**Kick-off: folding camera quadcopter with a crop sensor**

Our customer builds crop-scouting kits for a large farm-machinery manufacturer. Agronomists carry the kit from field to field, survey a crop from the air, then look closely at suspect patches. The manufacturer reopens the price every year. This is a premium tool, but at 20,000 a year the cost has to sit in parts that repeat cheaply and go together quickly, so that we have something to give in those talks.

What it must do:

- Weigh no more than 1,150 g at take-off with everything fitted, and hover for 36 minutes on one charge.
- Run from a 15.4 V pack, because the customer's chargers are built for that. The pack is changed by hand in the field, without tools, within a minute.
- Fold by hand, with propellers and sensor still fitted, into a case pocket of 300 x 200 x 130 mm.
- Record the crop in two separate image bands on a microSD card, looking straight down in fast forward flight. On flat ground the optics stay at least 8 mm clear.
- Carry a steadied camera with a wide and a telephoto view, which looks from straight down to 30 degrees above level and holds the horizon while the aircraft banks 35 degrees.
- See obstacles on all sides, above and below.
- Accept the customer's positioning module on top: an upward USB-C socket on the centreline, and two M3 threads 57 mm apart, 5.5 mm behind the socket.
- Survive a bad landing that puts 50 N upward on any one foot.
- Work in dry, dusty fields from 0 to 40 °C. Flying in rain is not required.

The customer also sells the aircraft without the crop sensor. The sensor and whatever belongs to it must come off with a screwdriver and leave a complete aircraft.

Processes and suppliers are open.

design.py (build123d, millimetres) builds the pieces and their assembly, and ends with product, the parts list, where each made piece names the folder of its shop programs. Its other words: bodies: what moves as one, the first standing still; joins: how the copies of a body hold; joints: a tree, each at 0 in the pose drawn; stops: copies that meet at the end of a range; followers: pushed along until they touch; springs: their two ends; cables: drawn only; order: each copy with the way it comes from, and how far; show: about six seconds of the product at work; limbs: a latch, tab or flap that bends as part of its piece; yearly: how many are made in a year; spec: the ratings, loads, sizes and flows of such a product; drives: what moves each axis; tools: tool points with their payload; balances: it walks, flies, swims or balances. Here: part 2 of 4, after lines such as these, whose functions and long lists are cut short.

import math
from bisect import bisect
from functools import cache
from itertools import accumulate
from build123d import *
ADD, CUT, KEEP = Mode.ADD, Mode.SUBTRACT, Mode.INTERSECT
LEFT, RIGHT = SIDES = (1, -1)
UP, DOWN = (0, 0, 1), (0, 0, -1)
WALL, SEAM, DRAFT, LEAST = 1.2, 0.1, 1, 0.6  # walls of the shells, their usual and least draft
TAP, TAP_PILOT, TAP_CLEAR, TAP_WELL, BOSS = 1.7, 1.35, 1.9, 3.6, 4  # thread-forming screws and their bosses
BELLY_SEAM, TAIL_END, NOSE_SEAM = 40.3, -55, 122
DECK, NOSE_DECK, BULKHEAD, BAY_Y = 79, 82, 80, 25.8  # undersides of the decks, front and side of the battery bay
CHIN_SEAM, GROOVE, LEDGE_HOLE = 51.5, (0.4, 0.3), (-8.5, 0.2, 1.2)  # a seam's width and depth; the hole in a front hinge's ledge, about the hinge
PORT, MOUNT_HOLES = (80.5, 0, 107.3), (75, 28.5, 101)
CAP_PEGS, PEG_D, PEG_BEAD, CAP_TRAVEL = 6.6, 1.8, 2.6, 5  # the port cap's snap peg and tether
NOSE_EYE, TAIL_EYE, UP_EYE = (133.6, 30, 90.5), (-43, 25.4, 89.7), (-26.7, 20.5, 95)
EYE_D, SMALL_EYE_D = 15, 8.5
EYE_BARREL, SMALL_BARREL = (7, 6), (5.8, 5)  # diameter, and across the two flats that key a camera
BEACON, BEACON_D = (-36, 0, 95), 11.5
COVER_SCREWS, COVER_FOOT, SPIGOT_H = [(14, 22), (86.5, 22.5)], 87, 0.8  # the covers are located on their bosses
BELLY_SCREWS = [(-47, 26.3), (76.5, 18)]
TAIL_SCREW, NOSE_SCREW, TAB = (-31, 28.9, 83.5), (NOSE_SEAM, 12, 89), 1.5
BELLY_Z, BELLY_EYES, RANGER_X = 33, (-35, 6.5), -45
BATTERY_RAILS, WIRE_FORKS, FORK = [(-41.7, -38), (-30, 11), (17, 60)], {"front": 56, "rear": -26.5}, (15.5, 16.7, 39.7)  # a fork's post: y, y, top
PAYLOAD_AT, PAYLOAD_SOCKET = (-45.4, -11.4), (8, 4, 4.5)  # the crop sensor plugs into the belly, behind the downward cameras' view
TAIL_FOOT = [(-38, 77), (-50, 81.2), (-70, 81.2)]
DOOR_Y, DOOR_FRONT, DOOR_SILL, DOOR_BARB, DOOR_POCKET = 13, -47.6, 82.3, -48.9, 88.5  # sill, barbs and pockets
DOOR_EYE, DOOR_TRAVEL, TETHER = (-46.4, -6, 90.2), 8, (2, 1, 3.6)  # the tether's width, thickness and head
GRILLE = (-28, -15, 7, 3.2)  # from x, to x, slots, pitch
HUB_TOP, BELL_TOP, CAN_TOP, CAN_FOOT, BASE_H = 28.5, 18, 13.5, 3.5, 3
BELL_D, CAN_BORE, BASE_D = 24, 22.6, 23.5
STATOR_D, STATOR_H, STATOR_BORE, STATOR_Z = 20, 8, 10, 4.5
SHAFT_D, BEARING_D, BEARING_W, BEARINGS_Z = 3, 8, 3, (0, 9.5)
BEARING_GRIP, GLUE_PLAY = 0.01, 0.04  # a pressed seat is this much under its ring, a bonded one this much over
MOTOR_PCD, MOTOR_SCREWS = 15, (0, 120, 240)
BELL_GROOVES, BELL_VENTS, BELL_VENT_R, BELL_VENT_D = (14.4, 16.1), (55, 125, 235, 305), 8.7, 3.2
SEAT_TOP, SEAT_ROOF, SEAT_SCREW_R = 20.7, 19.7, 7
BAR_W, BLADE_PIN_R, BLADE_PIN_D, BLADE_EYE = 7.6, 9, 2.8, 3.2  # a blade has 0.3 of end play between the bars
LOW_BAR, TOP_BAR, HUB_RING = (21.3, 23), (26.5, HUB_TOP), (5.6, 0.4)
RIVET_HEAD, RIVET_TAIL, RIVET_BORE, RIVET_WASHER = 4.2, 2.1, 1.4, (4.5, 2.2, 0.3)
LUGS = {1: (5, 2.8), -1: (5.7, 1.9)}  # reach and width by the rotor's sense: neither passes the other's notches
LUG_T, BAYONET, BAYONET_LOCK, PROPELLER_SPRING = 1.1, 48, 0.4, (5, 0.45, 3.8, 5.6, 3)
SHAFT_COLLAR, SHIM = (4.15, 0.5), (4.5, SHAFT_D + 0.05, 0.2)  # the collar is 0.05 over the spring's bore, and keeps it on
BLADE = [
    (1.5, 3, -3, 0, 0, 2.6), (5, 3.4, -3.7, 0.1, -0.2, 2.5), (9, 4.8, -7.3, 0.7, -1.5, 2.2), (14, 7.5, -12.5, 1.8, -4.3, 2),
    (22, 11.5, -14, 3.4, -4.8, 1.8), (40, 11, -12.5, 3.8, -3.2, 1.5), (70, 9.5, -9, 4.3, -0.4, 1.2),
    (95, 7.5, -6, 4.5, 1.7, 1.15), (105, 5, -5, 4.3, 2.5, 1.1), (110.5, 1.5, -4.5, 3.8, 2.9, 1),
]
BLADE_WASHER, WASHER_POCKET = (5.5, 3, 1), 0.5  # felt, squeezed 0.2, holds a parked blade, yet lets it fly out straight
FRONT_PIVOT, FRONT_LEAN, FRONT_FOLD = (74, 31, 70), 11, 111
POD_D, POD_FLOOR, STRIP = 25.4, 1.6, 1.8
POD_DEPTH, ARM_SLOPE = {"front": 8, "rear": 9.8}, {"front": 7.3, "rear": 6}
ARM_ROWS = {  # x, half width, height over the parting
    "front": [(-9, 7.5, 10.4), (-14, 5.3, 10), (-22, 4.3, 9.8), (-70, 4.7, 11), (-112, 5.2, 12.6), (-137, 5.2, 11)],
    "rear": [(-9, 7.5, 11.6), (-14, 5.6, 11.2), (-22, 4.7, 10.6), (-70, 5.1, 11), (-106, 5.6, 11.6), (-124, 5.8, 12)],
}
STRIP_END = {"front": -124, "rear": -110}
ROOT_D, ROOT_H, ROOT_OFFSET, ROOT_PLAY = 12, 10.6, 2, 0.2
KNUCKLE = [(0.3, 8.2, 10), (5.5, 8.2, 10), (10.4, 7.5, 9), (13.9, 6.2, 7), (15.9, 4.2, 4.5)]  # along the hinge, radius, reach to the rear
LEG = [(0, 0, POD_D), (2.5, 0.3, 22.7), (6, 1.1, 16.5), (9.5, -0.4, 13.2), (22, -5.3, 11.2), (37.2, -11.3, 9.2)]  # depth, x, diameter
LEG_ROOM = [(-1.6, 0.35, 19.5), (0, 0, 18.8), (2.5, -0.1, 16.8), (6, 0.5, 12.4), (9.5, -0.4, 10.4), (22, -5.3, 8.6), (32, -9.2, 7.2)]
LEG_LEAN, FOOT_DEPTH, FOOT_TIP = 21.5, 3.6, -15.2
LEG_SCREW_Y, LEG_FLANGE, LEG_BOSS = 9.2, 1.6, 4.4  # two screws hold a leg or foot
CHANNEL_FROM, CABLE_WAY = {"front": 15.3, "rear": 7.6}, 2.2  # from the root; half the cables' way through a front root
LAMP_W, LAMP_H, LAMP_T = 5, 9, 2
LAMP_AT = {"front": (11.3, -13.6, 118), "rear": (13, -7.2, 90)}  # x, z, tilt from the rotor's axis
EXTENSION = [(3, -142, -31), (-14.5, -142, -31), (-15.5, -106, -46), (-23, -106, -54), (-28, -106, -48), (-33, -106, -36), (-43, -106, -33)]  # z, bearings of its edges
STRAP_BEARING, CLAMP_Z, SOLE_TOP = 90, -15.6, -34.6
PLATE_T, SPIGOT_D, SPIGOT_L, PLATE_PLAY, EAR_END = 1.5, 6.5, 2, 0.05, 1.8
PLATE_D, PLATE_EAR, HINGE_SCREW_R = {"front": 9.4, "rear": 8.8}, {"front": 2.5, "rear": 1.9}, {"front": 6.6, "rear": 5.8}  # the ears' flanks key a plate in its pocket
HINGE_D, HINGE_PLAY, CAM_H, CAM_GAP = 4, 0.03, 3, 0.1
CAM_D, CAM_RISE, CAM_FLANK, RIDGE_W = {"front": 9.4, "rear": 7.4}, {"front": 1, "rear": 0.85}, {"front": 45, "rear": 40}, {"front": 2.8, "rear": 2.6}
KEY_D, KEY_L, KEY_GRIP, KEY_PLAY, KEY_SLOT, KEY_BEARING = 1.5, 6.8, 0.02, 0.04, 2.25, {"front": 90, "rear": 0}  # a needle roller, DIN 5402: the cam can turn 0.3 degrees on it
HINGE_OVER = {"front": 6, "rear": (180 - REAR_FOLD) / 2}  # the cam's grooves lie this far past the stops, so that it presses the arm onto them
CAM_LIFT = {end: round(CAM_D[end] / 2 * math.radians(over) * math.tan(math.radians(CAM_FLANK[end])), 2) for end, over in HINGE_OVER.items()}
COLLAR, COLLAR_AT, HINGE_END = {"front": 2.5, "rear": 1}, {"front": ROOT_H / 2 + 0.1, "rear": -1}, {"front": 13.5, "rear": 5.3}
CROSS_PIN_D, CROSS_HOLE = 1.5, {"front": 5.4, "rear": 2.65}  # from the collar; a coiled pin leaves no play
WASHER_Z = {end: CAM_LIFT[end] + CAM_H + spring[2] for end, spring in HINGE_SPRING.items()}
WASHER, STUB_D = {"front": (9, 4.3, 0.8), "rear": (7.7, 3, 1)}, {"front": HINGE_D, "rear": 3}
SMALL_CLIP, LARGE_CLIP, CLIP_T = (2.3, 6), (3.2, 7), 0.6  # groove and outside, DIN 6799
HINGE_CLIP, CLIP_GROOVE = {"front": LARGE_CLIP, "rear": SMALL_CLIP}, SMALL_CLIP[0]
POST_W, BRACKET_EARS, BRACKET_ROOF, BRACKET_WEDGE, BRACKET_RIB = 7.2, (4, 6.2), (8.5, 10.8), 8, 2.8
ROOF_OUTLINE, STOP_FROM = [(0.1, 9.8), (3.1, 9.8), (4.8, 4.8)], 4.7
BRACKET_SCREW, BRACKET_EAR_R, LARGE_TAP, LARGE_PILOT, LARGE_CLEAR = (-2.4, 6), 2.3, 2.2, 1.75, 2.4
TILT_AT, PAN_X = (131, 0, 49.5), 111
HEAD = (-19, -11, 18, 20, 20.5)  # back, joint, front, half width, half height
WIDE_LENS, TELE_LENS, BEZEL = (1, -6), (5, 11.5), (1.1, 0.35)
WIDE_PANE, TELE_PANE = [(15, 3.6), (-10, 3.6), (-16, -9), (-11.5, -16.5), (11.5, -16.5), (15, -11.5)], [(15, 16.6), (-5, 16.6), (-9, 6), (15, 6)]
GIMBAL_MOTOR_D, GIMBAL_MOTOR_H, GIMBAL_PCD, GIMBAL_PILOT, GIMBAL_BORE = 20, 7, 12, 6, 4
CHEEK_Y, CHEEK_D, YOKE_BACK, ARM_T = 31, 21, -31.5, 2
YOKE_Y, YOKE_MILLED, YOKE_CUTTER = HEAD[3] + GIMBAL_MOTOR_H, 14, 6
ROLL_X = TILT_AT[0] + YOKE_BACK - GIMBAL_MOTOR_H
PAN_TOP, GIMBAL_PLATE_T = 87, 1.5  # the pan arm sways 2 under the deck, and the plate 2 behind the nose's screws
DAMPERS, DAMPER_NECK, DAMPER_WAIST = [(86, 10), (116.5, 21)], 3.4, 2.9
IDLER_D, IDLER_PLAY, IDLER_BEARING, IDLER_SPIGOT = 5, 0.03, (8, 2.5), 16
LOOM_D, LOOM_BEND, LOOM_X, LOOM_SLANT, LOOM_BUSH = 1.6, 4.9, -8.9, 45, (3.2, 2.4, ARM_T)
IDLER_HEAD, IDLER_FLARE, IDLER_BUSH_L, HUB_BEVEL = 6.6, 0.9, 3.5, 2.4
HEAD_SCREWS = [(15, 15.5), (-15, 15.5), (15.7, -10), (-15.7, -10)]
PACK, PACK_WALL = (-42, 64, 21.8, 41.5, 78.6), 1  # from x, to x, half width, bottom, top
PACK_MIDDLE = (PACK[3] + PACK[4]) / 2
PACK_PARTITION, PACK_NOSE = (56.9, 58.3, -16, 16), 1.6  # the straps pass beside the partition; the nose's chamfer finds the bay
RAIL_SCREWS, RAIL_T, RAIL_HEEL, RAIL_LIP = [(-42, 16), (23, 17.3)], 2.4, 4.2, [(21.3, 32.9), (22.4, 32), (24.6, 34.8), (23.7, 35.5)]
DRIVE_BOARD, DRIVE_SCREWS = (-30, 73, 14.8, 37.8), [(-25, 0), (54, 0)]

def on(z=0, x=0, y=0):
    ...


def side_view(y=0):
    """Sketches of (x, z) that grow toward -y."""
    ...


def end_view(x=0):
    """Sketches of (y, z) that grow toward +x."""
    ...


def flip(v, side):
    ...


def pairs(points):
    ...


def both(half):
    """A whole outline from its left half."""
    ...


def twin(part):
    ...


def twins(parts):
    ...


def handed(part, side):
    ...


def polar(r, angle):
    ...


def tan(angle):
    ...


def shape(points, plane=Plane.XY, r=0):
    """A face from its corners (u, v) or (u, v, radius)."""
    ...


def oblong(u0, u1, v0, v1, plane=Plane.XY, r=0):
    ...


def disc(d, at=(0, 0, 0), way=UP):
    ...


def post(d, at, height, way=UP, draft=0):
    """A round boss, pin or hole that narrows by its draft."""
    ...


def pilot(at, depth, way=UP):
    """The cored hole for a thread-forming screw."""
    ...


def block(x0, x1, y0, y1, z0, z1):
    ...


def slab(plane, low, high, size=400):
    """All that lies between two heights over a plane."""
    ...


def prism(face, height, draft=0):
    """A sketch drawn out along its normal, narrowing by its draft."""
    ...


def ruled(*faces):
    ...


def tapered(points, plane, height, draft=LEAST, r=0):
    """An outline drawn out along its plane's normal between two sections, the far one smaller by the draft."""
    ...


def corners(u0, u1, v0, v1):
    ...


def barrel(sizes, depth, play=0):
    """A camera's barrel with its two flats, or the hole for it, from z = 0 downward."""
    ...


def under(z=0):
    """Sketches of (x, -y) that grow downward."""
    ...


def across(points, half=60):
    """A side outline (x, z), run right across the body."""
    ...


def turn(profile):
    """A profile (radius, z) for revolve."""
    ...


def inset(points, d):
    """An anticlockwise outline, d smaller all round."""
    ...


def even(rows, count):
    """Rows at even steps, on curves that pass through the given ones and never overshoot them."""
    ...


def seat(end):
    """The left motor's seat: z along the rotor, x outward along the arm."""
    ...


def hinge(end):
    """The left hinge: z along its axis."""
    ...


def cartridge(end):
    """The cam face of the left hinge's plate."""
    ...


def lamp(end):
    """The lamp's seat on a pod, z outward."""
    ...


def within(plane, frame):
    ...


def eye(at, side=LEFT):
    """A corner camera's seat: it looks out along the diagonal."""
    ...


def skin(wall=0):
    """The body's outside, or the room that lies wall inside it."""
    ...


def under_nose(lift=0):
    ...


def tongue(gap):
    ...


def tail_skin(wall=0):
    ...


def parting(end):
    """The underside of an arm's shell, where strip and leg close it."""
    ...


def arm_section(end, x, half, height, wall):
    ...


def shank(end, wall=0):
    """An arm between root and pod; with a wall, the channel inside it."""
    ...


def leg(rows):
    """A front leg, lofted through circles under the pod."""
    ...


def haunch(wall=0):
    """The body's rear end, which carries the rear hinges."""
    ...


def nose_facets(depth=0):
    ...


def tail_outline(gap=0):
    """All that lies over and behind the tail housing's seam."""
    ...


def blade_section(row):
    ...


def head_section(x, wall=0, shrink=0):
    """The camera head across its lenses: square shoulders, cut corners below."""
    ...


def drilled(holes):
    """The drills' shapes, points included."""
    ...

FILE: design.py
def make_port_cap():
    x, _, z = PORT
    with BuildPart() as cap:
        extrude(oblong(x - 8.8, x + 8.8, -6.3, 6.3, on(z), 2.8), amount=1.6, taper=25)
        extrude(oblong(x - 4.3, x + 4.3, -1.45, 1.45, under(z), 1.3), amount=1.6)  # 0.15 a side over the mouth of a USB-C socket, 8.3 x 2.6
        extrude(oblong(x - 3, x + 3, 5, 7.2, on(z), 0.6), amount=0.9)
        # A bead on each peg snaps under the cover; the rear peg runs on as a tether, about which the lifted cap swings aside
        for way, beads in ((1, [WALL]), (-1, [WALL, WALL + CAP_TRAVEL])):
            line = [p for depth in beads for p in ((PEG_D / 2, -depth), (PEG_BEAD / 2, -depth), (PEG_BEAD / 2, -depth - 0.3), (PEG_D / 2, -depth - 1.1))]
            add(Pos(x + way * CAP_PEGS, 0, z) * Solid.revolve(turn([(0, 0), (PEG_D / 2, 0), *line, (0, line[-1][1])]), 360, Axis.Z))
    return cap.part


def nose_room(wall=WALL):
    return skin(wall).cut(under_nose(wall), *nose_facets(1.25 * wall))


def nose_eye_bore():
    """Cored from behind; a camera's barrel goes in slanting, and its flats and sides just fit."""
    _, y, z = NOSE_EYE
    half = EYE_BARREL[1] / 2 + 0.15
    return tapered(corners(y - 0.55 - half - 0.05, y - 0.55 + half + 0.05, z - half, z + half), end_view(NOSE_SEAM + 3), 16, r=1.6)


def make_nose_cap():
    _, y, z = NOSE_SCREW
    with BuildPart() as cap:
        add(skin() & block(NOSE_SEAM, 160, -50, 50, 70, 110))
        add([under_nose(), *nose_facets(), tongue(SEAM)], mode=CUT)
        add(nose_room(), mode=CUT)
        add(Compound(twin(post(BOSS + 0.4, (NOSE_SEAM + 24, y, z), 24, (-1, 0, 0), LEAST))) & skin(WALL / 2))
        add(twins([pilot(NOSE_SCREW, 5.5, (1, 0, 0)), nose_eye_bore()]), mode=CUT)
    return cap.part


def eye_bores():
    """The seats of the two rear cameras."""
    bore = Solid.revolve(turn([(0, -10), (5.4, -10), (5.7, 0), (EYE_D / 2 + 0.1, 0), (EYE_D / 2 + 0.4, 1.2), (14, 6), (14, 12), (0, 12)]), 360, Axis.Z)
    return twin(eye(TAIL_EYE) * (bore - tapered(corners(EYE_BARREL[1] / 2 + 0.12, 9, -9, 9), Plane.XY, -11, -LEAST)))


def door_notch(gap=0):
    return prism(shape(both([(-60, DOOR_Y + gap), (DOOR_FRONT + gap, DOOR_Y + gap, 2.2 + gap)]), on(78)), 25)


def door_frame():
    """Behind the door: its sill, the posts that its barbs hook behind with a roof over each, and the eye for its tether."""
    foot, (x, y, z) = TAIL_FOOT[-1][1], DOOR_EYE
    posts = twins(tapered(corners(-53, front, DOOR_Y - 1, DOOR_Y + 2), on(96), low - 96) & block(-60, -40, DOOR_Y + SEAM, 20, foot, 96) & tail_skin(WALL / 2)
                  for front, low in ((DOOR_BARB + 0.05, foot), (DOOR_BARB + 1.8, DOOR_POCKET)))
    return [tapered(corners(-50.5, DOOR_BARB - 0.2, -DOOR_Y - 1, DOOR_Y + 1), on(foot), DOOR_SILL - foot), *posts,
            tapered(corners(x - 0.1, x + 1.3, y - 2.5, y + 2.5), on(96), z - 2.4 - 96) & tail_skin(WALL / 2)]


def tail_recesses():
    """What is sunk into the tail housing from above: grille, beacon and the upward cameras' seats."""
    x0, x1, count, pitch = GRILLE
    well = ruled(*(shape(both([(x0 - 0.1 - 0.3 * k, 10.8 + k), (x1 + 1 + 0.1 * k, 12.3 + 2.5 * k)]), on(z), 1) for k, z in ((0, 96), (1.2, 102))))
    cups = Pos(UP_EYE) * Solid.revolve(turn([(0, 0), (SMALL_EYE_D / 2 + 0.1, 0), (SMALL_EYE_D / 2 + 0.15, 1.5), (7, 5), (0, 5)]), 360, Axis.Z)
    slots = [tapered(corners(x0 + 0.5, x1, v - 0.95, v + 0.95), on(93.5), 4, -1) for v in ((k - (count - 1) / 2) * pitch for k in range(count))]
    return [well, *slots, *twin(cups), *twin(Pos(UP_EYE) * barrel(SMALL_BARREL, 3, 0.05)), post(BEACON_D + 1.6, BEACON, 5), post(3, BEACON, 3, DOWN)]


def tail_holes():
    return [(flip(TAIL_SCREW, side), Vector(0, -side, 0), TAP_CLEAR, 4) for side in SIDES] + [(Vector(DOOR_EYE), Vector(1, 0, 0), 2.5, 2.5)]


@cache
def moulded_tail():
    x0, x1, _, _ = GRILLE
    with BuildPart() as tail:
        add(tail_skin())
        hood = eye(TAIL_EYE) * (post(18.2, (0, 0, -13), 14.2, draft=DRAFT) - Plane((9.2, 0, -2), z_dir=(1, 0, -0.3)) * block(-20, 20, -20, 20, 0, 10))
        add(twin(hood) + twin(post(17, (*UP_EYE[:2], 94), 4.4, draft=28)))
        add(tail_outline(), mode=KEEP)
        add(tail_skin(WALL), mode=CUT)
        add(Compound(twin(eye(TAIL_EYE) * post(EYE_D + 2, (0, 0, -WALL), WALL))) & tail_outline())
        pads = [tapered(both([(x0 - 3, 12.4), (x1 + 4, 15)]), on(94.8), 6, -12), post(BEACON_D + 4, (*BEACON[:2], 93.7), 5, draft=-3),
                *twin(post(SMALL_EYE_D + 2.4, (*UP_EYE[:2], 93.6), 5, draft=-8))]
        add(pads[0].fuse(*pads[1:]) & tail_skin(WALL / 2) & tail_outline())
        add([*tail_recesses(), *eye_bores(), door_notch(SEAM), *twin(Solid.make_cone(1.8, 4.8, 3, Plane(TAIL_SCREW, z_dir=(0, 1, 0))))], mode=CUT)
        add(door_frame())
    return tail.part


def make_tail_housing():
    with BuildPart() as tail:
        add(moulded_tail())
        add(drilled(tail_holes()), mode=CUT)
    return tail.part


def make_door():
    (x, y, z), (wide, thick, head) = DOOR_EYE, TETHER
    catch = x + 1.25 + DOOR_TRAVEL
    with BuildPart() as door:
        add(tail_skin() & door_notch() & tail_outline())
        add(tail_skin(WALL), mode=CUT)
        # Two barbs stand on the sill and snap into their pockets; a fingernail pulls it out, and it hangs by its tether
        tab = [(-52, DOOR_Y - 1.2), (DOOR_BARB + 1.6, DOOR_Y - 1.2), (DOOR_BARB + 1.6, DOOR_Y - 0.2), (DOOR_BARB + 0.3, DOOR_Y + 0.8), (DOOR_BARB, DOOR_Y + 0.8),
               (DOOR_BARB, DOOR_Y - 0.02), (-52, DOOR_Y - 0.02)]
        strap = [(u, y + v) for u, v in both([(-52, wide / 2), (catch, wide / 2), (catch, head / 2), (catch + 2.5, 0.5)])]
        barbs = twin(prism(shape(tab, on(DOOR_SILL + 0.05)), DOOR_POCKET - DOOR_SILL - 0.15))
        add([part & tail_skin(WALL / 2) for part in (*barbs, prism(shape(strap, on(z - thick / 2)), thick))])
        extrude(oblong(-5.5, 5.5, 80, 82.6, end_view(-56), 0.8), amount=8, mode=CUT)
    return door.part


def make_beacon_dome():
    r = BEACON_D / 2
    with BuildPart() as dome:
        Sphere(r, arc_size1=0, align=(Align.CENTER, Align.CENTER, Align.MIN))
        extrude(disc(BEACON_D + 1.4, way=DOWN), amount=1)
        Sphere(r - 1.1, mode=CUT)
        extrude(disc(BEACON_D - 2.2, way=DOWN), amount=1, mode=CUT)
    return dome.part


@cache
def belly_room(wall=WALL):
    return (skin(wall) & block(-70, 100, -50, 50, 20, BELLY_SEAM + 2)).fuse(haunch(wall)) - under_nose(1.3 * wall)


def belly_recesses():
    """What is sunk into the belly from below: screw wells and pilots, and the cameras' seats."""
    x, y = BELLY_EYES
    return [*(post(TAP_WELL, (u, v, BELLY_SEAM - 1.6), 9, DOWN, -LEAST) for u, v in pairs(BELLY_SCREWS)),
            *(pilot((u, v, BELLY_Z - 1), 8) for u, v in pairs(RAIL_SCREWS)), *twin(post(SMALL_EYE_D + 0.2, (x, y, BELLY_Z - 1), 2.5))]


def payload_outline(z, grow=0):
    (x, y), (long, wide, _) = PAYLOAD_AT, PAYLOAD_SOCKET
    return oblong(x - long / 2 - grow, x + long / 2 + grow, y - wide / 2 - grow, y + wide / 2 + grow, on(z), 0.5 + grow)


def belly_openings():
    """Through the belly: screws, cameras, the sensor's socket, the driver's way to the top cover's rear screws, the rangefinder and the air."""
    return [*(post(TAP_CLEAR, (u, v, 36), 6) for u, v in pairs(BELLY_SCREWS)), *twin(Pos(*BELLY_EYES, 38) * barrel(SMALL_BARREL, 8, 0.05)),
            prism(payload_outline(30, 0.05), 6), *twin(post(TAP_WELL + 0.4, (*COVER_SCREWS[0], 30), 9)),
            prism(oblong(RANGER_X - 2, RANGER_X + 2, -7, 7, on(30), 1), 6), *(prism(oblong(62, 71, v - 1, v + 1, on(29), 0.8), 5) for v in range(-12, 13, 4))]


def battery_rail(x0, x1):
    """Its rear end is a ramp from the sill's height."""
    top = PACK[3] - 0.1
    return prism(oblong(x0, x1, 19, 20.2, on(30)), top - 30, LEAST) - across([(x0, BELLY_SEAM - 0.2), (x0 + 2.8, top), (x0, top)])


def make_belly_cover():
    x, y = BELLY_EYES
    with BuildPart() as belly:
        add([part & block(-70, 100, -50, 50, 20, BELLY_SEAM) for part in (skin(), haunch())])
        add([under_nose(), belly_room(), block(CHIN_SEAM - GROOVE[0], CHIN_SEAM, -30, 30, 20, BELLY_SEAM - 2) - skin().translate((0, 0, GROOVE[1]))], mode=CUT)
        # Rails for the battery, a post beside them for each motor's wires, bosses, and pads for the downward cameras
        inside = [*twins(battery_rail(*span) for span in BATTERY_RAILS),
                  *twins(prism(oblong(u - 1.5, u + 1.5, *FORK[:2], on(30)), FORK[2] - 30, LEAST) for u in WIRE_FORKS.values()),
                  *twin(post(SMALL_EYE_D + 2.4, (x, y, 30), 5.7)),
                  *(post(6.1, (u, v, 30), BELLY_SEAM - 30, draft=LEAST) for u, v in pairs(BELLY_SCREWS)),
                  *(post(BOSS + 0.2, (u, v, 30), 9.6, draft=LEAST) for u, v in pairs(RAIL_SCREWS)),
                  *(post(BOSS + 0.6, (u, v, 30), DRIVE_BOARD[3] - 30, draft=LEAST) for u, v in DRIVE_SCREWS)]
        add(inside[0].fuse(*inside[1:]) & belly_room(WALL / 2))
        add(twin(post(TAP_WELL, (*BELLY_SCREWS[1], BELLY_SEAM), SPIGOT_H)))
        add([*belly_recesses(), *belly_openings(), *(pilot((u, v, DRIVE_BOARD[3]), 4.1, DOWN) for u, v in DRIVE_SCREWS)], mode=CUT)
    return belly.part


# Arms, hinges and rotors


def root():
    """The front hinge, as its arm sees it."""
    return within(hinge("front"), seat("front"))


def knuckle():
    """The rear hinge, as its arm sees it: x up, y to the rear or the front, z outward."""
    return within(hinge("rear"), seat("rear"))


def channel(end):
    """The room in an arm and its pod."""
    x, _, z = root().origin if end == "front" else Vector(ARM_ROWS[end][-1][0] - 2.5, 0, 8)
    room = shank(end, WALL) & slab(Plane((x + CHANNEL_FROM[end], 0, z), z_dir=(1, 0, -0.05)), 0, 200)
    room = room - root() * block(-24, 24, -24, 19, ROOT_H / 2 - WALL, 12) if end == "front" else room
    pod = post(POD_D - 2 * WALL + 0.1, (0, 0, -15), 15 - POD_FLOOR, draft=DRAFT).cut(*leg_bosses(end))
    return room.cut(post(POD_D + 2, (0, 0, -POD_FLOOR), 9, draft=-2)).fuse(pod)


def leg_screws(end, d, start, depth):
    """Holes (mouth, way, diameter, depth) along the two screws of a leg or foot, from a distance under the parting."""
    way = leg_axis().z_dir if end == "front" else Vector(UP)
    return [(Vector(0, side * LEG_SCREW_Y, -POD_DEPTH[end]) - way * start, way, d, depth) for side in SIDES]


def leg_bosses(end):
    """In the pod. They stand in notches of the spigot, and so key the leg."""
    x, half = 0.7 * (end == "front"), LEG_BOSS / 2
    return twin(tapered(corners(x - half, x + half, LEG_SCREW_Y - half, POD_D), on(0), -16, LEAST, 1.5))


def arm_seam(end):
    """The line round an arm near its root."""
    x, half, height = ARM_ROWS[end][-2]
    return Solid.extrude(oblong(-9, 9, -9, 30, end_view(x)) - Face(arm_section(end, x, half, height, 0.25)), (0.4, 0, 0))


def arm_shell(end):
    with BuildPart() as arm:
        add([shank(end), post(POD_D + 0.15, (0, 0, -13), 13, draft=DRAFT)])
        if end == "rear":
            x, z, _ = LAMP_AT[end]
            add(prism(shape([(10, -6.3), (14.6, -5.3), (14.6, 5.3), (10, 6.3)], on(-13), 1.5), 11.5, 2))
            add([tapered(corners(x - 0.12, 16, -LAMP_W / 2 - 0.2, LAMP_W / 2 + 0.2), on(-14), 14 + z + LAMP_H / 2), tapered(corners(10, 14, -1.1, 1.1), on(-14), 7.5)],
                mode=CUT)
        add([slab(parting(end), -30, 0), post(BELL_D + 0.8, (0, 0, 0), 8, draft=-2), arm_seam(end)], mode=CUT)
        # The motor's screws, its wires, and room for its shaft
        extrude([*(disc(2.2, (*polar(MOTOR_PCD / 2, a), -3)) for a in MOTOR_SCREWS), disc(4, (-MOTOR_PCD / 2, 0, -3)), disc(7, (0, 0, -3))], amount=4, mode=CUT)
    return arm.part


def cable_window():
    """The cables leave a front arm sideways, between two thick flanges, and pass round its root."""
    x, _, z = root().origin
    return [tapered(corners(x + 4.2, x + CHANNEL_FROM["front"] - 1.3, z - CABLE_WAY, z + CABLE_WAY), side_view(12), 12 + CABLE_WAY, LEAST, 1),
            tapered(corners(x - 8, x + 12, z - 2.1, z + 2.1), side_view(12), 6.6)]


def cable_way():
    """From the channel to the window."""
    x, _, z = root().origin
    return tapered(corners(x + 10.5, x + CHANNEL_FROM["front"] + 2, 0.2 - CABLE_WAY, CABLE_WAY + 0.2), on(z - 9), 9 + CABLE_WAY - 0.3)


def root_relief(way):
    """The root is cut flat below (-1) and above (1), where it turns in the frame's slot."""
    return root() * tapered(corners(-22, 22, -22, 16.5), on(way * ROOT_H / 2), way * 7, -40)


def bumper():
    z = -POD_DEPTH["front"] + 26 * tan(ARM_SLOPE["front"]) + 4.5
    return ruled(oblong(-31, -22, z - 2.4, z + 2.4, side_view(3.7), 1.2), oblong(-29.5, -23.5, z - 1.6, z + 1.6, side_view(5.6), 0.8))


def front_arm_holes():
    """The hinge's bore and its cross pin, drilled in line, and the pilots for the leg's screws."""
    way = root().from_local_coords(polar(1, 180 - FRONT_FOLD / 2)) - root().origin
    return [(root().offset(ROOT_H / 2).origin, -root().z_dir, HINGE_D, ROOT_H + 2), (root().origin + way * 6, -way, CROSS_PIN_D, 13),
            *leg_screws("front", TAP_PILOT, 0.3, 4.8)]


@cache
def moulded_front_arm():
    with BuildPart() as arm:
        add(arm_shell("front"))
        add([root() * post(ROOT_D, (0, 0, -ROOT_H / 2), ROOT_H), bumper()])
        add([root_relief(way) for way in SIDES], mode=CUT)
        add([channel("front"), post(1.7, root().origin - Vector(0, 0, 8), 16, draft=LEAST), *cable_window(), cable_way()], mode=CUT)
    return arm.part


def make_front_arm(side=LEFT):
    with BuildPart() as arm:
        add(moulded_front_arm())
        add(drilled(front_arm_holes()), mode=CUT)
    return handed(arm.part, side)


def knuckle_room():
    """The cartridge's bore, the pocket that keys and centres its plate, the screws' pilots and the cable way."""
    face, half = within(cartridge("rear"), hinge("rear")).origin.Z, PLATE_EAR["rear"] + PLATE_PLAY
    rooms = [prism(oblong(-12, 12, -half, half, under(face)), face + 1, -LEAST), post(PLATE_D["rear"] + PLATE_PLAY, (0, 0, face), face + 1, DOWN, -LEAST),
             post(CAM_D["rear"] + 0.6, (0, 0, face - 1), 12.2, draft=LEAST), tapered(corners(-4.5, 4.5, -8.85, -5.5), on(-1), 11, LEAST, 1),
             *(pilot((way * HINGE_SCREW_R["rear"], 0, face), 4.4) for way in SIDES)]
    return [knuckle() * room for room in rooms]


def make_rear_arm(side=LEFT):
    def section(t, r, reach):
        heel = 0.8 + 0.035 * max(t - KNUCKLE[1][0], 0) * reach
        return shape([(r, r, r - 0.1), (-r, r, r - 0.1), (-r, -reach, heel), (0, -reach - 0.15), (r, -reach, heel)], knuckle().offset(t))
    with BuildPart() as arm:
        add([arm_shell("rear"), ruled(*(section(*row) for row in KNUCKLE))])
        add([channel("rear"), *knuckle_room(), *(pilot(at, depth) for at, _, _, depth in leg_screws("rear", TAP_PILOT, 0.3, 4.8))], mode=CUT)
    return handed(arm.part, side)

def make_strip(end):
    """Closes an arm from below; its tongue stands in the channel."""
    run = 1 / math.cos(math.radians(ARM_SLOPE[end]))
    rows = [(x, half - 0.1) for x, half, _ in even(ARM_ROWS[end], 60) if STRIP_END[end] < x < -12.5][::3]

    def layer(shrink, z, lead, skip=0):
        points = [(x * run + lead * ((k == len(rows) - 1) - (k == 0)), half - shrink) for k, (x, half) in enumerate(rows)][skip:]
        left, right = (Edge.make_spline([(x, y * side, z) for x, y in points], parameters=[-x for x, _ in rows[skip:]]) for side in SIDES)
        return Face(Wire([left, Edge.make_line(left @ 1, right @ 1), right, Edge.make_line(right @ 0, left @ 0)]))
    with BuildPart() as strip:
        loft([layer(0, 0, 0), layer(1.6, -STRIP, 0.3)], ruled=True)
        loft([layer(WALL + 0.1, 0, 2, 1), layer(WALL + 0.2, 0.8, 2.1, 1)], ruled=True)
        loft([layer(WALL + 1.05, 0.8, 3, 2), layer(WALL + 1.15, -0.6, 3.1, 2)], ruled=True, mode=CUT)
    return strip.part


def leg_axis():
    depth, x, _ = LEG_ROOM[-1]
    return Plane(Pos(x, 0, -POD_DEPTH["front"] - depth * math.cos(math.radians(ARM_SLOPE["front"]))) * Rot(0, LEG_LEAN, 0))


def spigot(end):
    """The ring that locates a leg or foot in its pod."""
    ring = parting(end) * Solid.make_cone(POD_D / 2 - WALL - 0.25, POD_D / 2 - WALL - 0.65, 1.4)
    way, half = leg_screws(end, 0, 0, 0)[0][1], LEG_BOSS / 2 + 0.05
    return ring.cut(*twin(Solid.extrude(oblong(-half, half + 0.7 * (end == "front"), LEG_SCREW_Y - 4, POD_D, parting(end)), way * 3)))


def leg_seats(end):
    """The bosses for its screws inside a leg or foot."""
    return [post(TAP_WELL + 1.9, at, depth, -way, -LEAST) for at, way, _, depth in leg_screws(end, 0, -1.5, 14)]


def leg_wells(end):
    return [*(post(TAP_WELL, at, 12, -way, -LEAST) for at, way, _, _ in leg_screws(end, 0, LEG_FLANGE, 0)),
            *(post(d, at, depth, way) for at, way, d, depth in leg_screws(end, TAP_CLEAR, LEG_FLANGE, 4))]


def lamp_wire_hole():
    return post(1.6, lamp("front").origin - leg_axis().x_dir * 6.5, 20, leg_axis().x_dir, -DRAFT)


def make_front_leg():
    with BuildPart() as part:
        add(leg(LEG))
        add(spigot("front"))
        add(prism(oblong(-5.6, 5.6, -4.4, 4.4, lamp("front").offset(-3.4), 1.5), 3.4, 12) - slab(parting("front"), 0, 9))
        add(twin(slab(within(Plane.XY, seat("front")), -20, 0)), mode=CUT)  # a sole for either side
        add([leg(LEG_ROOM).cut(*(boss - slab(parting("front"), 0, 9) for boss in leg_seats("front"))), *leg_wells("front")], mode=CUT)
        add(leg_axis() * post(4.15, (0, 0, 1), 3.5, DOWN, LEAST), mode=CUT)
        add(lamp_wire_hole(), mode=CUT)
    return part.part


def make_rear_foot():
    with BuildPart() as foot:
        add(parting("rear") * Solid.revolve(turn([(0, 0), (POD_D / 2, 0), (POD_D / 2 - 0.9, -2, 2), (POD_D / 2 - 2.6, -FOOT_DEPTH, 1), (0, -FOOT_DEPTH)]), 360, Axis.Z))
        add(spigot("rear"))
        stub = ruled(shape([(7, -6.2), (14.5, -5.3), (14.5, 5.3), (7, 6.2)], on(-9), 1.5), shape([(9.5, -4.6), (13.4, -4.2), (13.4, 4.2), (9.5, 4.6)], on(FOOT_TIP), 1.5))
        add(stub - slab(parting("rear"), 0, 9))
        room = parting("rear") * post(POD_D - 5.4, (0, 0, 1.5), FOOT_DEPTH - WALL + 1.5, DOWN, 15)
        add([room.cut(*(boss - slab(parting("rear"), 0, 9) for boss in leg_seats("rear"))), *leg_wells("rear")], mode=CUT)
        extrude(oblong(7, 12.4, -3.6, 3.6, under(-8), 1), amount=-10.4 - FOOT_TIP, taper=3, mode=CUT)
    return foot.part


def make_lamp_lens():
    with BuildPart() as lens:
        extrude(oblong(-LAMP_H / 2 + 0.6, LAMP_H / 2 - 0.6, -LAMP_W / 2, LAMP_W / 2, r=1.2), amount=LAMP_T, taper=4)
        extrude(oblong(-2.6, 2.6, -1.5, 1.5, r=0.3), amount=1, mode=CUT)
    return lens.part


def make_hinge_plate(end, bore=HINGE_D):
    r, half = HINGE_SCREW_R[end], PLATE_EAR[end]
    with BuildPart() as plate:
        extrude([disc(PLATE_D[end], way=DOWN), oblong(-r - EAR_END, r + EAR_END, -half, half, under(), 1.2)], amount=PLATE_T)
        extrude(disc(SPIGOT_D, (0, 0, -PLATE_T), DOWN), amount=SPIGOT_L)
        add(cam_ridge(end) & post(CAM_D[end], (0, 0, 0), 2))
        extrude([disc(bore, (0, 0, -5)), *(disc(TAP_CLEAR, (way * r, 0, -5)) for way in SIDES)], amount=7, mode=CUT)
    return plate.part


def cam_ridge(end, more=0):
    foot, height = RIDGE_W[end] / 2, CAM_RISE[end] + more
    top = foot - height / tan(CAM_FLANK[end])
    return across([(-foot, 0), (foot, 0), (top, height), (-top, height)], 5)


def key_plane(end):
    """One end of the needle that keys a cam to its shaft; z runs along it."""
    return Plane(Rot(0, 0, KEY_BEARING[end]) * end_view(-KEY_L / 2).location * Pos(0, CAM_LIFT[end] + CAM_H - KEY_D / 2 - 0.1))


def make_hinge_cam(end):
    """Slides on the shaft, keyed at its rim by the needle in its slot; the flanks of its grooves bear on the plate's ridge, open and folded."""
    grooves, half = [way * (FRONT_FOLD / 2 + HINGE_OVER[end]) for way in SIDES] if end == "front" else [0], (KEY_D + KEY_PLAY) / 2
    with BuildPart() as cam:
        extrude(disc(CAM_D[end], (0, 0, CAM_GAP)), amount=CAM_H - CAM_GAP)
        add([cam_ridge(end, CAM_GAP).rotate(Axis.Z, a) for a in grooves], mode=CUT)
        add([post(HINGE_D + 0.02, (0, 0, -1), 5), block(-5, 5, -half, half, CAM_H - KEY_SLOT, CAM_H).rotate(Axis.Z, KEY_BEARING[end])], mode=CUT)
    return cam.part


def hinge_shaft_profile(end):
    """From the tail over the collar to the clip's groove; a rear shaft steps down for its bush."""
    r, stub, groove = (HINGE_D - HINGE_PLAY) / 2, (STUB_D[end] - HINGE_PLAY) / 2, HINGE_CLIP[end][0] / 2
    collar, clip = -PLATE_T - SPIGOT_L, WASHER_Z[end] + WASHER[end][2]
    tip, step = collar - COLLAR[end] - HINGE_END[end], [(r, WASHER_Z[end] - 0.3), (stub, WASHER_Z[end] - 0.3)] if stub < r else []
    return [(0, tip), (r - 0.3, tip), (r, tip + 0.3), (r, collar - COLLAR[end]), (3.2, collar - COLLAR[end]), (3.2, collar), (r, collar), *step,
            (stub, clip - 0.05), (groove, clip - 0.05), (groove, clip + CLIP_T), (stub, clip + CLIP_T),
            (stub, clip + CLIP_T + 0.5), (stub - 0.2, clip + CLIP_T + 0.7), (0, clip + CLIP_T + 0.7)]


def cross_hole_z(end):
    return -PLATE_T - SPIGOT_L - COLLAR[end] - CROSS_HOLE[end]


def make_hinge_shaft(end):
    with BuildPart() as shaft:
        revolve(turn(hinge_shaft_profile(end)), Axis.Z)
        extrude([disc(CROSS_PIN_D, (-4, 0, cross_hole_z(end)), (1, 0, 0)), key_plane(end) * disc(KEY_D - KEY_GRIP)], amount=8, mode=CUT)
    return shaft.part


def make_hinge_bush():
    outer, bore, thick = WASHER["rear"]
    with BuildPart() as bush:
        revolve(turn([(bore / 2, 0), (outer / 2, 0), (outer / 2, thick - 0.2), (outer / 2 - 0.2, thick), (bore / 2, thick)]), Axis.Z)
    return bush.part


def bracket_wedges(play=0):
    """The neck and the roof of a rear hinge's bracket, whose sloping sides centre it in the frame; with play, the room for them."""
    back, (_, foot), (low, top) = COLLAR_AT["rear"] - HINGE_END["rear"], BRACKET_EARS, BRACKET_ROOF
    start = foot if play else low
    roof = inset(both(ROOF_OUTLINE)[::-1], -play - (low - start) * tan(BRACKET_WEDGE))
    return [tapered(inset(corners(back, 3, -POST_W / 2, POST_W / 2), -play), on(foot), top - foot, BRACKET_WEDGE), tapered(roof, on(start), top - start, BRACKET_WEDGE)]


def bracket_relief():
    """Under the roof, where the knuckle turns."""
    return tapered(corners(-0.15, 9, -12, 12), on(BRACKET_EARS[0] - 0.5), BRACKET_ROOF[0] - BRACKET_EARS[0] + 0.5)


def bracket_holes():
    """The shaft's bore and the cross pin's hole, which is open at both ends: (mouth, way, diameter, depth)."""
    face = COLLAR_AT["rear"]
    return [(Vector(face, 0, 0), Vector(-1, 0, 0), HINGE_D, HINGE_END["rear"] + 2),
            (Vector(face - CROSS_HOLE["rear"], 0, -POST_W / 2), Vector(UP), CROSS_PIN_D, POST_W / 2 + BRACKET_ROOF[1] + 1)]


def make_hinge_bracket(machined=True):
    (x, y), (low, top), r, ear = BRACKET_SCREW, BRACKET_EARS, POST_W / 2, BRACKET_EAR_R
    face, back = COLLAR_AT["rear"], COLLAR_AT["rear"] - HINGE_END["rear"]
    stop = slab(Plane(Rot(-HINGE_OVER["rear"], 0, 0)), KNUCKLE[0][1], 12) & block(0, 6, STOP_FROM, 12, 0, 12)
    with BuildPart() as bracket:
        extrude(shape([(r, low), (-r, low), (0.1 - r, -r, r - 0.2), (r - 0.1, -r, r - 0.2)], end_view(back)), amount=face - back)
        add(tapered(corners(back, face, -9, 9), on(low), -low - r), mode=KEEP)
        extrude(shape(both([(back, r), (x - ear, r), (x - ear, y + ear, ear - 0.2), (x + ear - 0.1, y + ear, ear - 0.2)]), on(low)), amount=top - low)
        add(bracket_wedges())
        add(bracket_relief(), mode=CUT)
        # The knuckle's heel lands on one stop with the arm open, and on the other with it folded
        add(twin(stop & prism(shape(both(ROOF_OUTLINE), on(BRACKET_ROOF[0] - 2)), 2)))
        extrude([disc(LARGE_CLEAR, (u, v, low)) for u, v in pairs([BRACKET_SCREW])], amount=top - low, mode=CUT)
        if machined:
            add(drilled(bracket_holes()), mode=CUT)
    return bracket.part


def motor_base_profile():
    low, high = BEARINGS_Z
    r, bore, top = BASE_D / 2, (BEARING_D - BEARING_GRIP) / 2, STATOR_Z + STATOR_H
    return [(bore + 0.2, 0), (r - 0.2, 0), (r, 0.2), (r, 1), (r - 0.8, 1), (r - 0.8, 2), (r, 2), (r, BASE_H), (5.6, BASE_H), (5.6, STATOR_Z),
            (STATOR_BORE / 2 - 0.02, STATOR_Z), (STATOR_BORE / 2 - 0.02, top - 0.3), (STATOR_BORE / 2 - 0.32, top),
            (bore + 0.2, top), (bore, top - 0.2), (bore, high), (bore - 0.5, high), (bore - 0.5, low + BEARING_W), (bore, low + BEARING_W), (bore, 0.2)]


def make_motor_base():
    with BuildPart() as base:
        revolve(turn(motor_base_profile()), Axis.Z)
        extrude([*(disc(2, (*polar(MOTOR_PCD / 2, a), 0)) for a in MOTOR_SCREWS), disc(3.2, (-MOTOR_PCD / 2, 0, 0))], amount=BASE_H, mode=CUT)
    return base.part


def bell_profile():
    r, inner, roof = BELL_D / 2, CAN_BORE / 2 - 0.02, BELL_TOP - 2
    grooves = [p for z in BELL_GROOVES for p in ((r, z), (r - 0.5, z), (r - 0.5, z + 0.8), (r, z + 0.8))]
    foot = BEARINGS_Z[1] + BEARING_W
    return [(SHAFT_D / 2, foot), (2.1, foot), (2.1, foot + 0.4), (3.5, foot + 0.4), (3.5, roof), (inner - 0.9, roof), (inner - 0.9, CAN_TOP - 0.8),
            (inner, CAN_TOP - 0.8),
            (inner, CAN_TOP), (r, CAN_TOP), *grooves, (r, BELL_TOP - 0.4), (r - 0.4, BELL_TOP), (SHAFT_D / 2, BELL_TOP)]


def make_bell():
    with BuildPart() as bell:
        revolve(turn(bell_profile()), Axis.Z)
        extrude([*(disc(BELL_VENT_D, (*polar(BELL_VENT_R, a), BELL_TOP), DOWN) for a in BELL_VENTS),
                 *(disc(1.6, (way * SEAT_SCREW_R, 0, BELL_TOP), DOWN) for way in SIDES)], amount=2, mode=CUT)
    return bell.part


def rotor_shaft_profile():
    """Pressed into the bell as far as its collar, which so sets the clip's place."""
    r, clip, top = SHAFT_D / 2, BEARINGS_Z[0] - SHIM[2], HUB_TOP - 0.3
    tight, collar, over = SHAFT_D / 2 + 0.01, SHAFT_COLLAR[0] / 2, BELL_TOP + SHAFT_COLLAR[1]
    return [(0, clip - 1.4), (r - 0.2, clip - 1.4), (r, clip - 1.2), (r, clip - CLIP_T), (CLIP_GROOVE / 2, clip - CLIP_T), (CLIP_GROOVE / 2, clip + 0.05),
            (r, clip + 0.05), (r, 12.7), (tight, 12.9), (tight, BELL_TOP), (collar, BELL_TOP), (collar, over - 0.15), (collar - 0.15, over),
            (r - 0.03, over), (r - 0.03, top - 0.3), (r - 0.33, top), (0, top)]


def make_rotor_shaft():
    with BuildPart() as shaft:
        revolve(turn(rotor_shaft_profile()), Axis.Z)
    return shaft.part


def lugs(sense, play, low, high):
    reach, wide = LUGS[sense]
    return post(2 * (reach + play), (0, 0, low), high - low) & block(-wide / 2 - play, wide / 2 + play, -9, 9, 0, 30)


def make_propeller_seat(sense):
    """The hub's lugs go in through the two notches, turn against the rotor's sense to a wall that drives them, and rise into pockets in the roof,
    where braking can't turn them back. A dimple marks the clockwise seat and hub."""
    ways = [sector(0, LUGS[sense][0] + 0.1, *sorted((a, a - sense * BAYONET)), BELL_TOP, SEAT_ROOF - BAYONET_LOCK) for a in (90, 270)]
    with BuildPart() as part:
        extrude(oblong(-9.6, 9.6, -7.2, 7.2, on(BELL_TOP), 6.5), amount=SEAT_TOP - BELL_TOP, taper=2)
        add([post(BAR_W + 0.15, (0, 0, BELL_TOP), 4), lugs(sense, 0.2, BELL_TOP, SEAT_TOP + 1), *ways], mode=CUT)
        add(lugs(sense, 0.15, BELL_TOP, SEAT_ROOF).rotate(Axis.Z, -sense * BAYONET), mode=CUT)
        for way in SIDES:
            add([post(1.8, (way * SEAT_SCREW_R, 0, BELL_TOP), 3), post(3.4, (way * SEAT_SCREW_R, 0, SEAT_TOP - 1.4), 2)], mode=CUT)
        if sense < 0:
            extrude(disc(1.4, (*polar(6.3, 40), SEAT_TOP), DOWN), amount=0.3, taper=30, mode=CUT)
    return part.part


def bar(low, high):
    return prism(oblong(-BLADE_PIN_R - BAR_W / 2, BLADE_PIN_R + BAR_W / 2, -BAR_W / 2, BAR_W / 2, on(low), BAR_W / 2 - 0.1), high - low)


def hub_windows(sense):
    """The mould reaches the lugs' tops through these notches in the bar."""
    reach, wide = LUGS[sense]
    return twin(block(-wide / 2 - 0.2, wide / 2 + 0.2, 3.4, reach + 0.8, SEAT_ROOF, TOP_BAR[0]))


def make_propeller_hub(sense):
    with BuildPart() as hub:
        add(bar(*LOW_BAR))
        extrude(disc(BAR_W - 0.05, (0, 0, LOW_BAR[0]), DOWN), amount=LOW_BAR[0] - SEAT_ROOF + LUG_T)
        add(lugs(sense, 0, SEAT_ROOF - LUG_T, SEAT_ROOF))
        extrude(disc(5.2, (0, 0, LOW_BAR[1])), amount=TOP_BAR[0] - LOW_BAR[1], taper=DRAFT)
        add([post(SHAFT_D, (0, 0, TOP_BAR[0]), 6, DOWN, -LEAST), post(5.4, (0, 0, BELL_TOP), 3.8, draft=DRAFT), *hub_windows(sense)], mode=CUT)
        for way in SIDES:
            add([post(BLADE_PIN_D, (way * BLADE_PIN_R, 0, 20), 4), post(RIVET_WASHER[0] + 0.2, (way * BLADE_PIN_R, 0, LOW_BAR[0]), 0.7)], mode=CUT)
        if sense < 0:
            extrude(disc(1.4, (5.2, 0, LOW_BAR[0])), amount=0.3, taper=30, mode=CUT)
    return hub.part


def make_hub_bar():
    with BuildPart() as part:
        add(bar(*TOP_BAR))
        chamfer(part.edges().group_by(Axis.Z)[-1], 0.4)
        extrude(disc(HUB_RING[0], (0, 0, HUB_TOP)), amount=HUB_RING[1], taper=20)
        extrude(disc(SHAFT_D, (0, 0, 20)), amount=10, mode=CUT)
        for way in SIDES:
            add([post(BLADE_PIN_D, (way * BLADE_PIN_R, 0, 20), 10), post(RIVET_HEAD + 0.2, (way * BLADE_PIN_R, 0, HUB_TOP - 0.8), 1)], mode=CUT)
    return part.part


def rivet_profile(as_set=True):
    """Its shoulder lands on a steel washer, and its hollow tail is rolled over that, so that setting it can't squeeze the bars."""
    r, tail, bore = BLADE_PIN_D / 2 - 0.06, RIVET_TAIL / 2, RIVET_BORE / 2
    head, shoulder = HUB_TOP - 0.8, LOW_BAR[0] + 0.7
    roll = shoulder - RIVET_WASHER[2]
    end = [(bore, roll - 0.35), (1.5, roll - 0.35), (1.5, roll), (tail, roll)] if as_set else [(bore, roll - 1), (tail, roll - 1)]
    return [(0, shoulder), (bore, shoulder - 0.3), *end, (tail, shoulder), (r, shoulder), (r, head),
            (RIVET_HEAD / 2, head), (RIVET_HEAD / 2, head + 0.5), (RIVET_HEAD / 2 - 0.2, head + 0.7), (0, head + 0.7)]


def make_blade_rivet(as_set=True):
    with BuildPart() as rivet:
        revolve(turn(rivet_profile(as_set)), Axis.Z)
    return rivet.part


@cache
def make_blade(sense=1):
    with BuildPart() as blade:
        add(Solid.make_loft([blade_section(row) for row in even(BLADE, 30)]))
        add([post(BAR_W - 0.2, (0, 0, 0), BLADE_EYE / 2, way, 2) for way in (UP, DOWN)])
        Cylinder(BLADE_PIN_D / 2 + 0.05, BLADE_EYE, mode=CUT)
        extrude(disc(BLADE_WASHER[0] + 0.2, (0, 0, BLADE_EYE / 2), DOWN), amount=WASHER_POCKET, mode=CUT)
    return handed(blade.part, sense)


def sector(r0, r1, a0, a1, z0, z1):
    return Solid.revolve(turn([(r0, z0), (r1, z0), (r1, z1), (r0, z1)]), a1 - a0, Axis.Z).rotate(Axis.Z, a0)


def extension_outside():
    """The outer line (radius, z) of a leg extension's wall."""
    r = POD_D / 2 + 0.15
    return [(r + 0.2, -42), (r + 0.2, -20), (r + 1.7, -15), (r + 1.7, 1.4)]


def make_leg_extension(side=LEFT):
    """Wraps the outboard side of a rear pod and hooks over its rim; its bridge carries the foot and takes the strap's screw."""
    r, floor = POD_D / 2 + 0.15, within(Plane.XY, seat("rear"))
    wall = Solid.revolve(turn([(r - 0.85, 1.4), (r - 0.85, 0.05), (r, 0.05), (r, -14), (r - 1.6, -19), (r - 1.6, -42), *extension_outside()]), 360, Axis.Z)
    sole = -POD_DEPTH["rear"] - FOOT_DEPTH / math.cos(math.radians(ARM_SLOPE["rear"]))
    bridge = [(x, z - x * tan(ARM_SLOPE["rear"]) * (z == sole)) for x, z in corners(-2.8, 2.8, CLAMP_Z - 2.3, sole)]
    with BuildPart() as part:
        add(wall & ruled(*(shape([polar(5, a), polar(20, a), (0, -30), polar(20, b), polar(5, b)], on(z)) for z, a, b in EXTENSION)))
        # The bridge, a stiffening rib and the sole
        add([tapered(bridge, side_view(-r - 0.2), -2 * r + 0.2), tapered(corners(-2.8, -1.2, -42, -17), side_view(1.2 - r), -3.4),
             tapered(corners(-2.6, 8.5, -45, SOLE_TOP), side_view(-r), -5.5) & post(2 * r - 2, (0, 0, -45), 25)])
        add([slab(floor, -20, 0), pilot((0, r - 0.4, CLAMP_Z), 6.5, (0, -1, 0))], mode=CUT)
    return handed(part.part, side)


def make_extension_strap():
    r = POD_D / 2 + 0.05
    with BuildPart() as strap:
        add(across([(r - 0.8, 0.05), (r, 0.05), (r, CLAMP_Z - 2.2), (r + 1.7, CLAMP_Z - 2.2), (r + 1.7, 1.4, 0.8), (r - 0.8, 1.4)], 2.8))
        extrude(disc(TAP_CLEAR, (r - 1, 0, CLAMP_Z), (1, 0, 0)), amount=4, mode=CUT)
    return strap.part


# Gimbal: the arm in the aircraft's own frame, yoke and head about the camera's centre


def motor_screws():
    return [(way * GIMBAL_PCD / 2, 0) for way in SIDES]


def motor_holes(plane, depth):
    """A gimbal motor's pilot and its two screws, drilled along the plane's normal: (mouth, way, diameter, depth)."""
    return [(plane.from_local_coords((x, y, 0)), plane.z_dir, d, depth + 0.3 * d + 0.3) for d, (x, y) in zip((GIMBAL_PILOT + 0.05, 1.8, 1.8), [(0, 0), *motor_screws()])]


def gimbal_motor_plane(axis):
    """Where a gimbal motor's fixed face lies; z points to its turning face."""
    x, _, z = TILT_AT
    return {"pan": Plane((PAN_X, 0, PAN_TOP), x_dir=(0, 1, 0), z_dir=DOWN), "roll": Plane((ROLL_X, 0, z), x_dir=(0, 1, 0), z_dir=(1, 0, 0)),
            "tilt": Plane((x, YOKE_Y, z), x_dir=UP, z_dir=(0, -1, 0))}[axis]


def gimbal_plate_outline():
    (x0, y0), (x1, y1) = ((x - PAN_X, y) for x, y in DAMPERS)
    return both([(6, y1 - 6, 2), (x1 + 4, y1 - 3, 2), (x1 + 4, y1 + 4, 3.5), (x1 - 2, y1 + 4, 4), (x0 - 4, y0 + 3.5, 3.5), (x0 - 4, y0 - 4, 3), (-9, y0 - 4, 4)])


def gimbal_plate_holes():
    return [(GIMBAL_PILOT + 0.1, 0, 0), *((1.8, y, x) for x, y in motor_screws()), *((DAMPER_NECK, x - PAN_X, y) for x, y in pairs(DAMPERS))]


def make_gimbal_plate():
    with BuildPart() as plate:
        extrude(shape(gimbal_plate_outline()), amount=GIMBAL_PLATE_T)
        extrude([disc(d, (x, y, 0)) for d, x, y in gimbal_plate_holes()], amount=GIMBAL_PLATE_T, mode=CUT)
    return plate.part


def make_damper():
    r, gap = DAMPER_NECK / 2, PAN_TOP - NOSE_DECK - WALL
    top, seat_r, waist = gap + GIMBAL_PLATE_T, r + 1, DAMPER_WAIST / 2
    with BuildPart() as damper:
        revolve(turn([(0, -WALL - 1), (r + 0.1, -WALL - 1), (r + 0.6, -WALL), (r, -WALL), (r, 0), (seat_r, 0), (seat_r, 0.5), (waist, 1.1, 0.6), (waist, gap - 1.1, 0.6),
                      (seat_r, gap - 0.5), (seat_r, gap), (r, gap), (r, top), (r + 0.6, top), (r + 0.1, top + 1), (0, top + 1)]), Axis.Z)
    return damper.part


def pan_arm_holes():
    return motor_holes(gimbal_motor_plane("pan").offset(GIMBAL_MOTOR_H), ARM_T) + motor_holes(gimbal_motor_plane("roll").offset(-ARM_T), ARM_T)


def make_pan_arm(machined=True):
    r, top, z = GIMBAL_MOTOR_D / 2, PAN_TOP - GIMBAL_MOTOR_H, TILT_AT[2]
    back = ROLL_X - ARM_T
    with BuildPart() as arm:
        extrude(shape(both([(back, 6.5), (PAN_X + r, r + 1.3, r - 0.5)]), on(top - ARM_T)), amount=ARM_T)
        extrude(shape([(6.5, top), (-6.5, top), (-r - 1, z - r, r - 0.5), (r + 1, z - r, r - 0.5)], end_view(back)), amount=ARM_T)
        corner = Plane((ROLL_X - 0.7, 0, top - ARM_T + 0.7), x_dir=(0, 1, 0), z_dir=(1, 0, -1))
        add(Compound(twin(tapered(corners(4.2, 6.2, -6, 6), corner, 4.5, 4))) & block(ROLL_X - 1, PAN_X, -9, 9, z, top - 1))
        if machined:
            add(drilled(pan_arm_holes()), mode=CUT)
    return arm.part


def loom_hole():
    """The middle of the loom's hole in the yoke; z runs along it, outward."""
    return Plane((LOOM_X, -YOKE_Y - ARM_T / 2, 0), x_dir=UP, z_dir=(*polar(1, -LOOM_SLANT), 0))


def yoke_holes():
    far = YOKE_Y + ARM_T
    return [*motor_holes(Plane((YOKE_BACK, 0, 0), x_dir=(0, 1, 0), z_dir=(1, 0, 0)), ARM_T), *motor_holes(Plane((0, far, 0), x_dir=UP, z_dir=(0, -1, 0)), ARM_T),
            (Vector(0, -far, 0), Vector(0, 1, 0), IDLER_D, 4), (loom_hole().offset(2.5).origin, -loom_hole().z_dir, LOOM_BUSH[0], 7.5)]


def yoke_edge():
    """The upper edge (x, z) of the yoke's band."""
    return [(YOKE_BACK - 1, CHEEK_D / 2), (YOKE_BACK + ARM_T, CHEEK_D / 2), (-19, 6.5), (1, 8)]


def yoke_room():
    return prism(shape(both([(YOKE_BACK + ARM_T, YOKE_Y - 1, 6.3), (CHEEK_D / 2 + 1, YOKE_Y - 0.15)]), on(-20)), 40)


def make_yoke(machined=True):
    """Cast with draft inside its cheeks, which are then milled parallel."""
    r, y = CHEEK_D / 2, YOKE_Y
    with BuildPart() as yoke:
        extrude(shape(both([(YOKE_BACK, y + 1.5, 9), (0, y + 2.8)]), on(-r)), amount=2 * r)
        add(across(both(yoke_edge())), mode=KEEP)
        add(twin(post(CHEEK_D, (0, y - 1, 0), CHEEK_Y - y + 1, (0, 1, 0), 2)))
        add([yoke_room(), *twin(post(CHEEK_D - 2.8, (0, CHEEK_Y, 0), CHEEK_Y - y - ARM_T, (0, -1, 0), 3))], mode=CUT)
        if machined:
            add([prism(oblong(-YOKE_MILLED, YOKE_MILLED, -y, y, on(-12), YOKE_CUTTER / 2), 24), *drilled(yoke_holes())], mode=CUT)
            add(post(IDLER_HEAD, (0, -y - ARM_T, 0), 1.5, (0, 1, 0), 45), mode=CUT)
    return yoke.part


def make_cheek_cap():
    with BuildPart() as cap:
        extrude(disc(CHEEK_D - 0.4), amount=WALL, taper=25)
        extrude(disc(CHEEK_D - 2.85, way=DOWN), amount=1, taper=3)
        extrude(disc(CHEEK_D - 4.8, (0, 0, -1)), amount=1.2, taper=3, mode=CUT)
    return cap.part


def head_room(wall=WALL):
    _, joint, front, _, _ = HEAD
    return Solid.make_loft([head_section(joint - 0.01, wall), head_section(front - 1.6 * wall, wall, 0.6)], ruled=True)


def windows(x, grow=0):
    """The two panes in the camera's face."""
    return [shape(inset(pane, -grow), end_view(x), 1.5) for pane in (WIDE_PANE, TELE_PANE)]


def bezel():
    """The raised rim round both panes."""
    grow, high = BEZEL
    return tapered(inset([*TELE_PANE[:2], *WIDE_PANE[2:]], -grow), end_view(HEAD[2]), high, 25, 1.5 + grow)


def head_holes():
    """For the tilt motor, and tapped for the back."""
    return motor_holes(Plane((0, HEAD[3], 0), x_dir=UP, z_dir=(0, -1, 0)), ARM_T), [(Vector(HEAD[1], y, z), Vector(1, 0, 0), 1.25, 5.5) for y, z in HEAD_SCREWS]


def head_bores(grow=0):
    """The two lenses' openings in the face."""
    return [post(d + 0.1 + grow, (HEAD[2] - 3, *at), 4, (1, 0, 0)) for d, at in ((15, WIDE_LENS), (8, TELE_LENS))]


def make_head(machined=True):
    _, joint, front, half, _ = HEAD
    posts = [tapered(corners(y - math.copysign(2, y), 2 * y, z - math.copysign(2, z), 2 * z), end_view(joint - 1), front - joint, -LEAST, 2) for y, z in HEAD_SCREWS]
    pad = tapered(corners(half - ARM_T + 0.12, half, -8, 8), end_view(joint - 1), front - joint, -LEAST)
    with BuildPart() as head:
        add(Solid.make_loft([head_section(joint), head_section(front - 1.2, 0, LEAST), head_section(front, 1, 0.6)], ruled=True))
        add([bezel(), *twin(post(GIMBAL_MOTOR_D + 0.6, (0, half - 1, 0), 1, (0, 1, 0)))])
        add([head_room().cut(*posts, pad), *(prism(pane, 1.2) for pane in windows(front - 0.7, 0.05)), *head_bores(),
             post(IDLER_SPIGOT, (0, -half - 1, 0), 3.5, (0, 1, 0))], mode=CUT)
        if machined:
            plain, tapped = head_holes()
            add([*drilled(plain), *drilled(tapped), *(post(1.6, at, 4, way) for at, way, _, _ in tapped)], mode=CUT)
    return head.part


def head_back_room():
    back, joint = HEAD[:2]
    return Solid.make_loft([head_section(back + WALL + 0.1, WALL, 1.3), head_section(joint + 0.01, WALL)], ruled=True)


def head_wells(grow=0):
    return [post(3.4 + grow, (HEAD[1] - 1.5, y, z), 8, (-1, 0, 0), -DRAFT) for y, z in HEAD_SCREWS]


def head_back_holes():
    return [(Vector(HEAD[1], y, z), Vector(-1, 0, 0), 1.8, 2.5) for y, z in HEAD_SCREWS]


def make_head_back(machined=True):
    back, joint = HEAD[:2]
    with BuildPart() as cover:
        add(Solid.make_loft([head_section(back, 0.7, 1.5), head_section(back + 1, 0, 1.3), head_section(joint)], ruled=True))
        add([head_back_room().cut(*(post(5.6, (joint, y, z), 8, (-1, 0, 0), -2) for y, z in HEAD_SCREWS)), *head_wells()], mode=CUT)
        if machined:
            add(drilled(head_back_holes()), mode=CUT)
    return cover.part


def make_idler_hub():
    """Stands on the head's right side, as the tilt motor does on the left; z points outward."""
    r, h, d, w = GIMBAL_MOTOR_D / 2, GIMBAL_MOTOR_H - 1.2, IDLER_BEARING[0] + GLUE_PLAY, IDLER_BEARING[1]
    with BuildPart() as hub:
        revolve(turn([(IDLER_SPIGOT / 2 - 1.3, -1.3), (IDLER_SPIGOT / 2 - 0.03, -1.3), (IDLER_SPIGOT / 2 - 0.03, 0), (r, 0), (r - 0.1, h - HUB_BEVEL),
                      (r - 0.1 - HUB_BEVEL, h), (d / 2, h), (d / 2, h - w), (d / 2 - 0.7, h - w),
                      (d / 2 - 0.7, h - w - 1.2), (d / 2 + 1.4, h - w - 1.2), (d / 2 + 1.5, h - 1.6), (IDLER_SPIGOT / 2 - 1.4, h - 1.6)]), Axis.Z)
    return hub.part


def idler_pin_profile():
    """Its head is sunk flush in the cheek, and its mouth flared for the loom."""
    r, bore, tip = (IDLER_D - IDLER_PLAY) / 2, LOOM_BUSH[0] / 2, -ARM_T - 1.2 - IDLER_BEARING[1]
    return [(bore, tip), (r - 0.25, tip), (r, tip + 0.25), (r, r - IDLER_HEAD / 2), (IDLER_HEAD / 2 - 0.15, -0.15), (IDLER_HEAD / 2 - 0.15, 0),
            (bore + IDLER_FLARE, 0), (bore, -IDLER_FLARE)]


def make_idler_pin():
    with BuildPart() as pin:
        revolve(turn(idler_pin_profile()), Axis.Z)
    return pin.part

# Battery


def pack_half(way, wall=0):
    """The lower (-1) or upper (1) half of the battery's case, or the room in it."""
    x0, x1, half, low, high = PACK
    plane = on(PACK_MIDDLE) if way > 0 else under(PACK_MIDDLE)
    nose = Plane((x1 - PACK_NOSE, 0, high if way > 0 else low), x_dir=(0, 1, 0), z_dir=(1, 0, way))
    return prism(oblong(x0 + wall, x1 - wall, wall - half, half - wall, plane, 2.5 - wall), (high - low) / 2 - wall, LEAST) - slab(nose, -wall, 9)
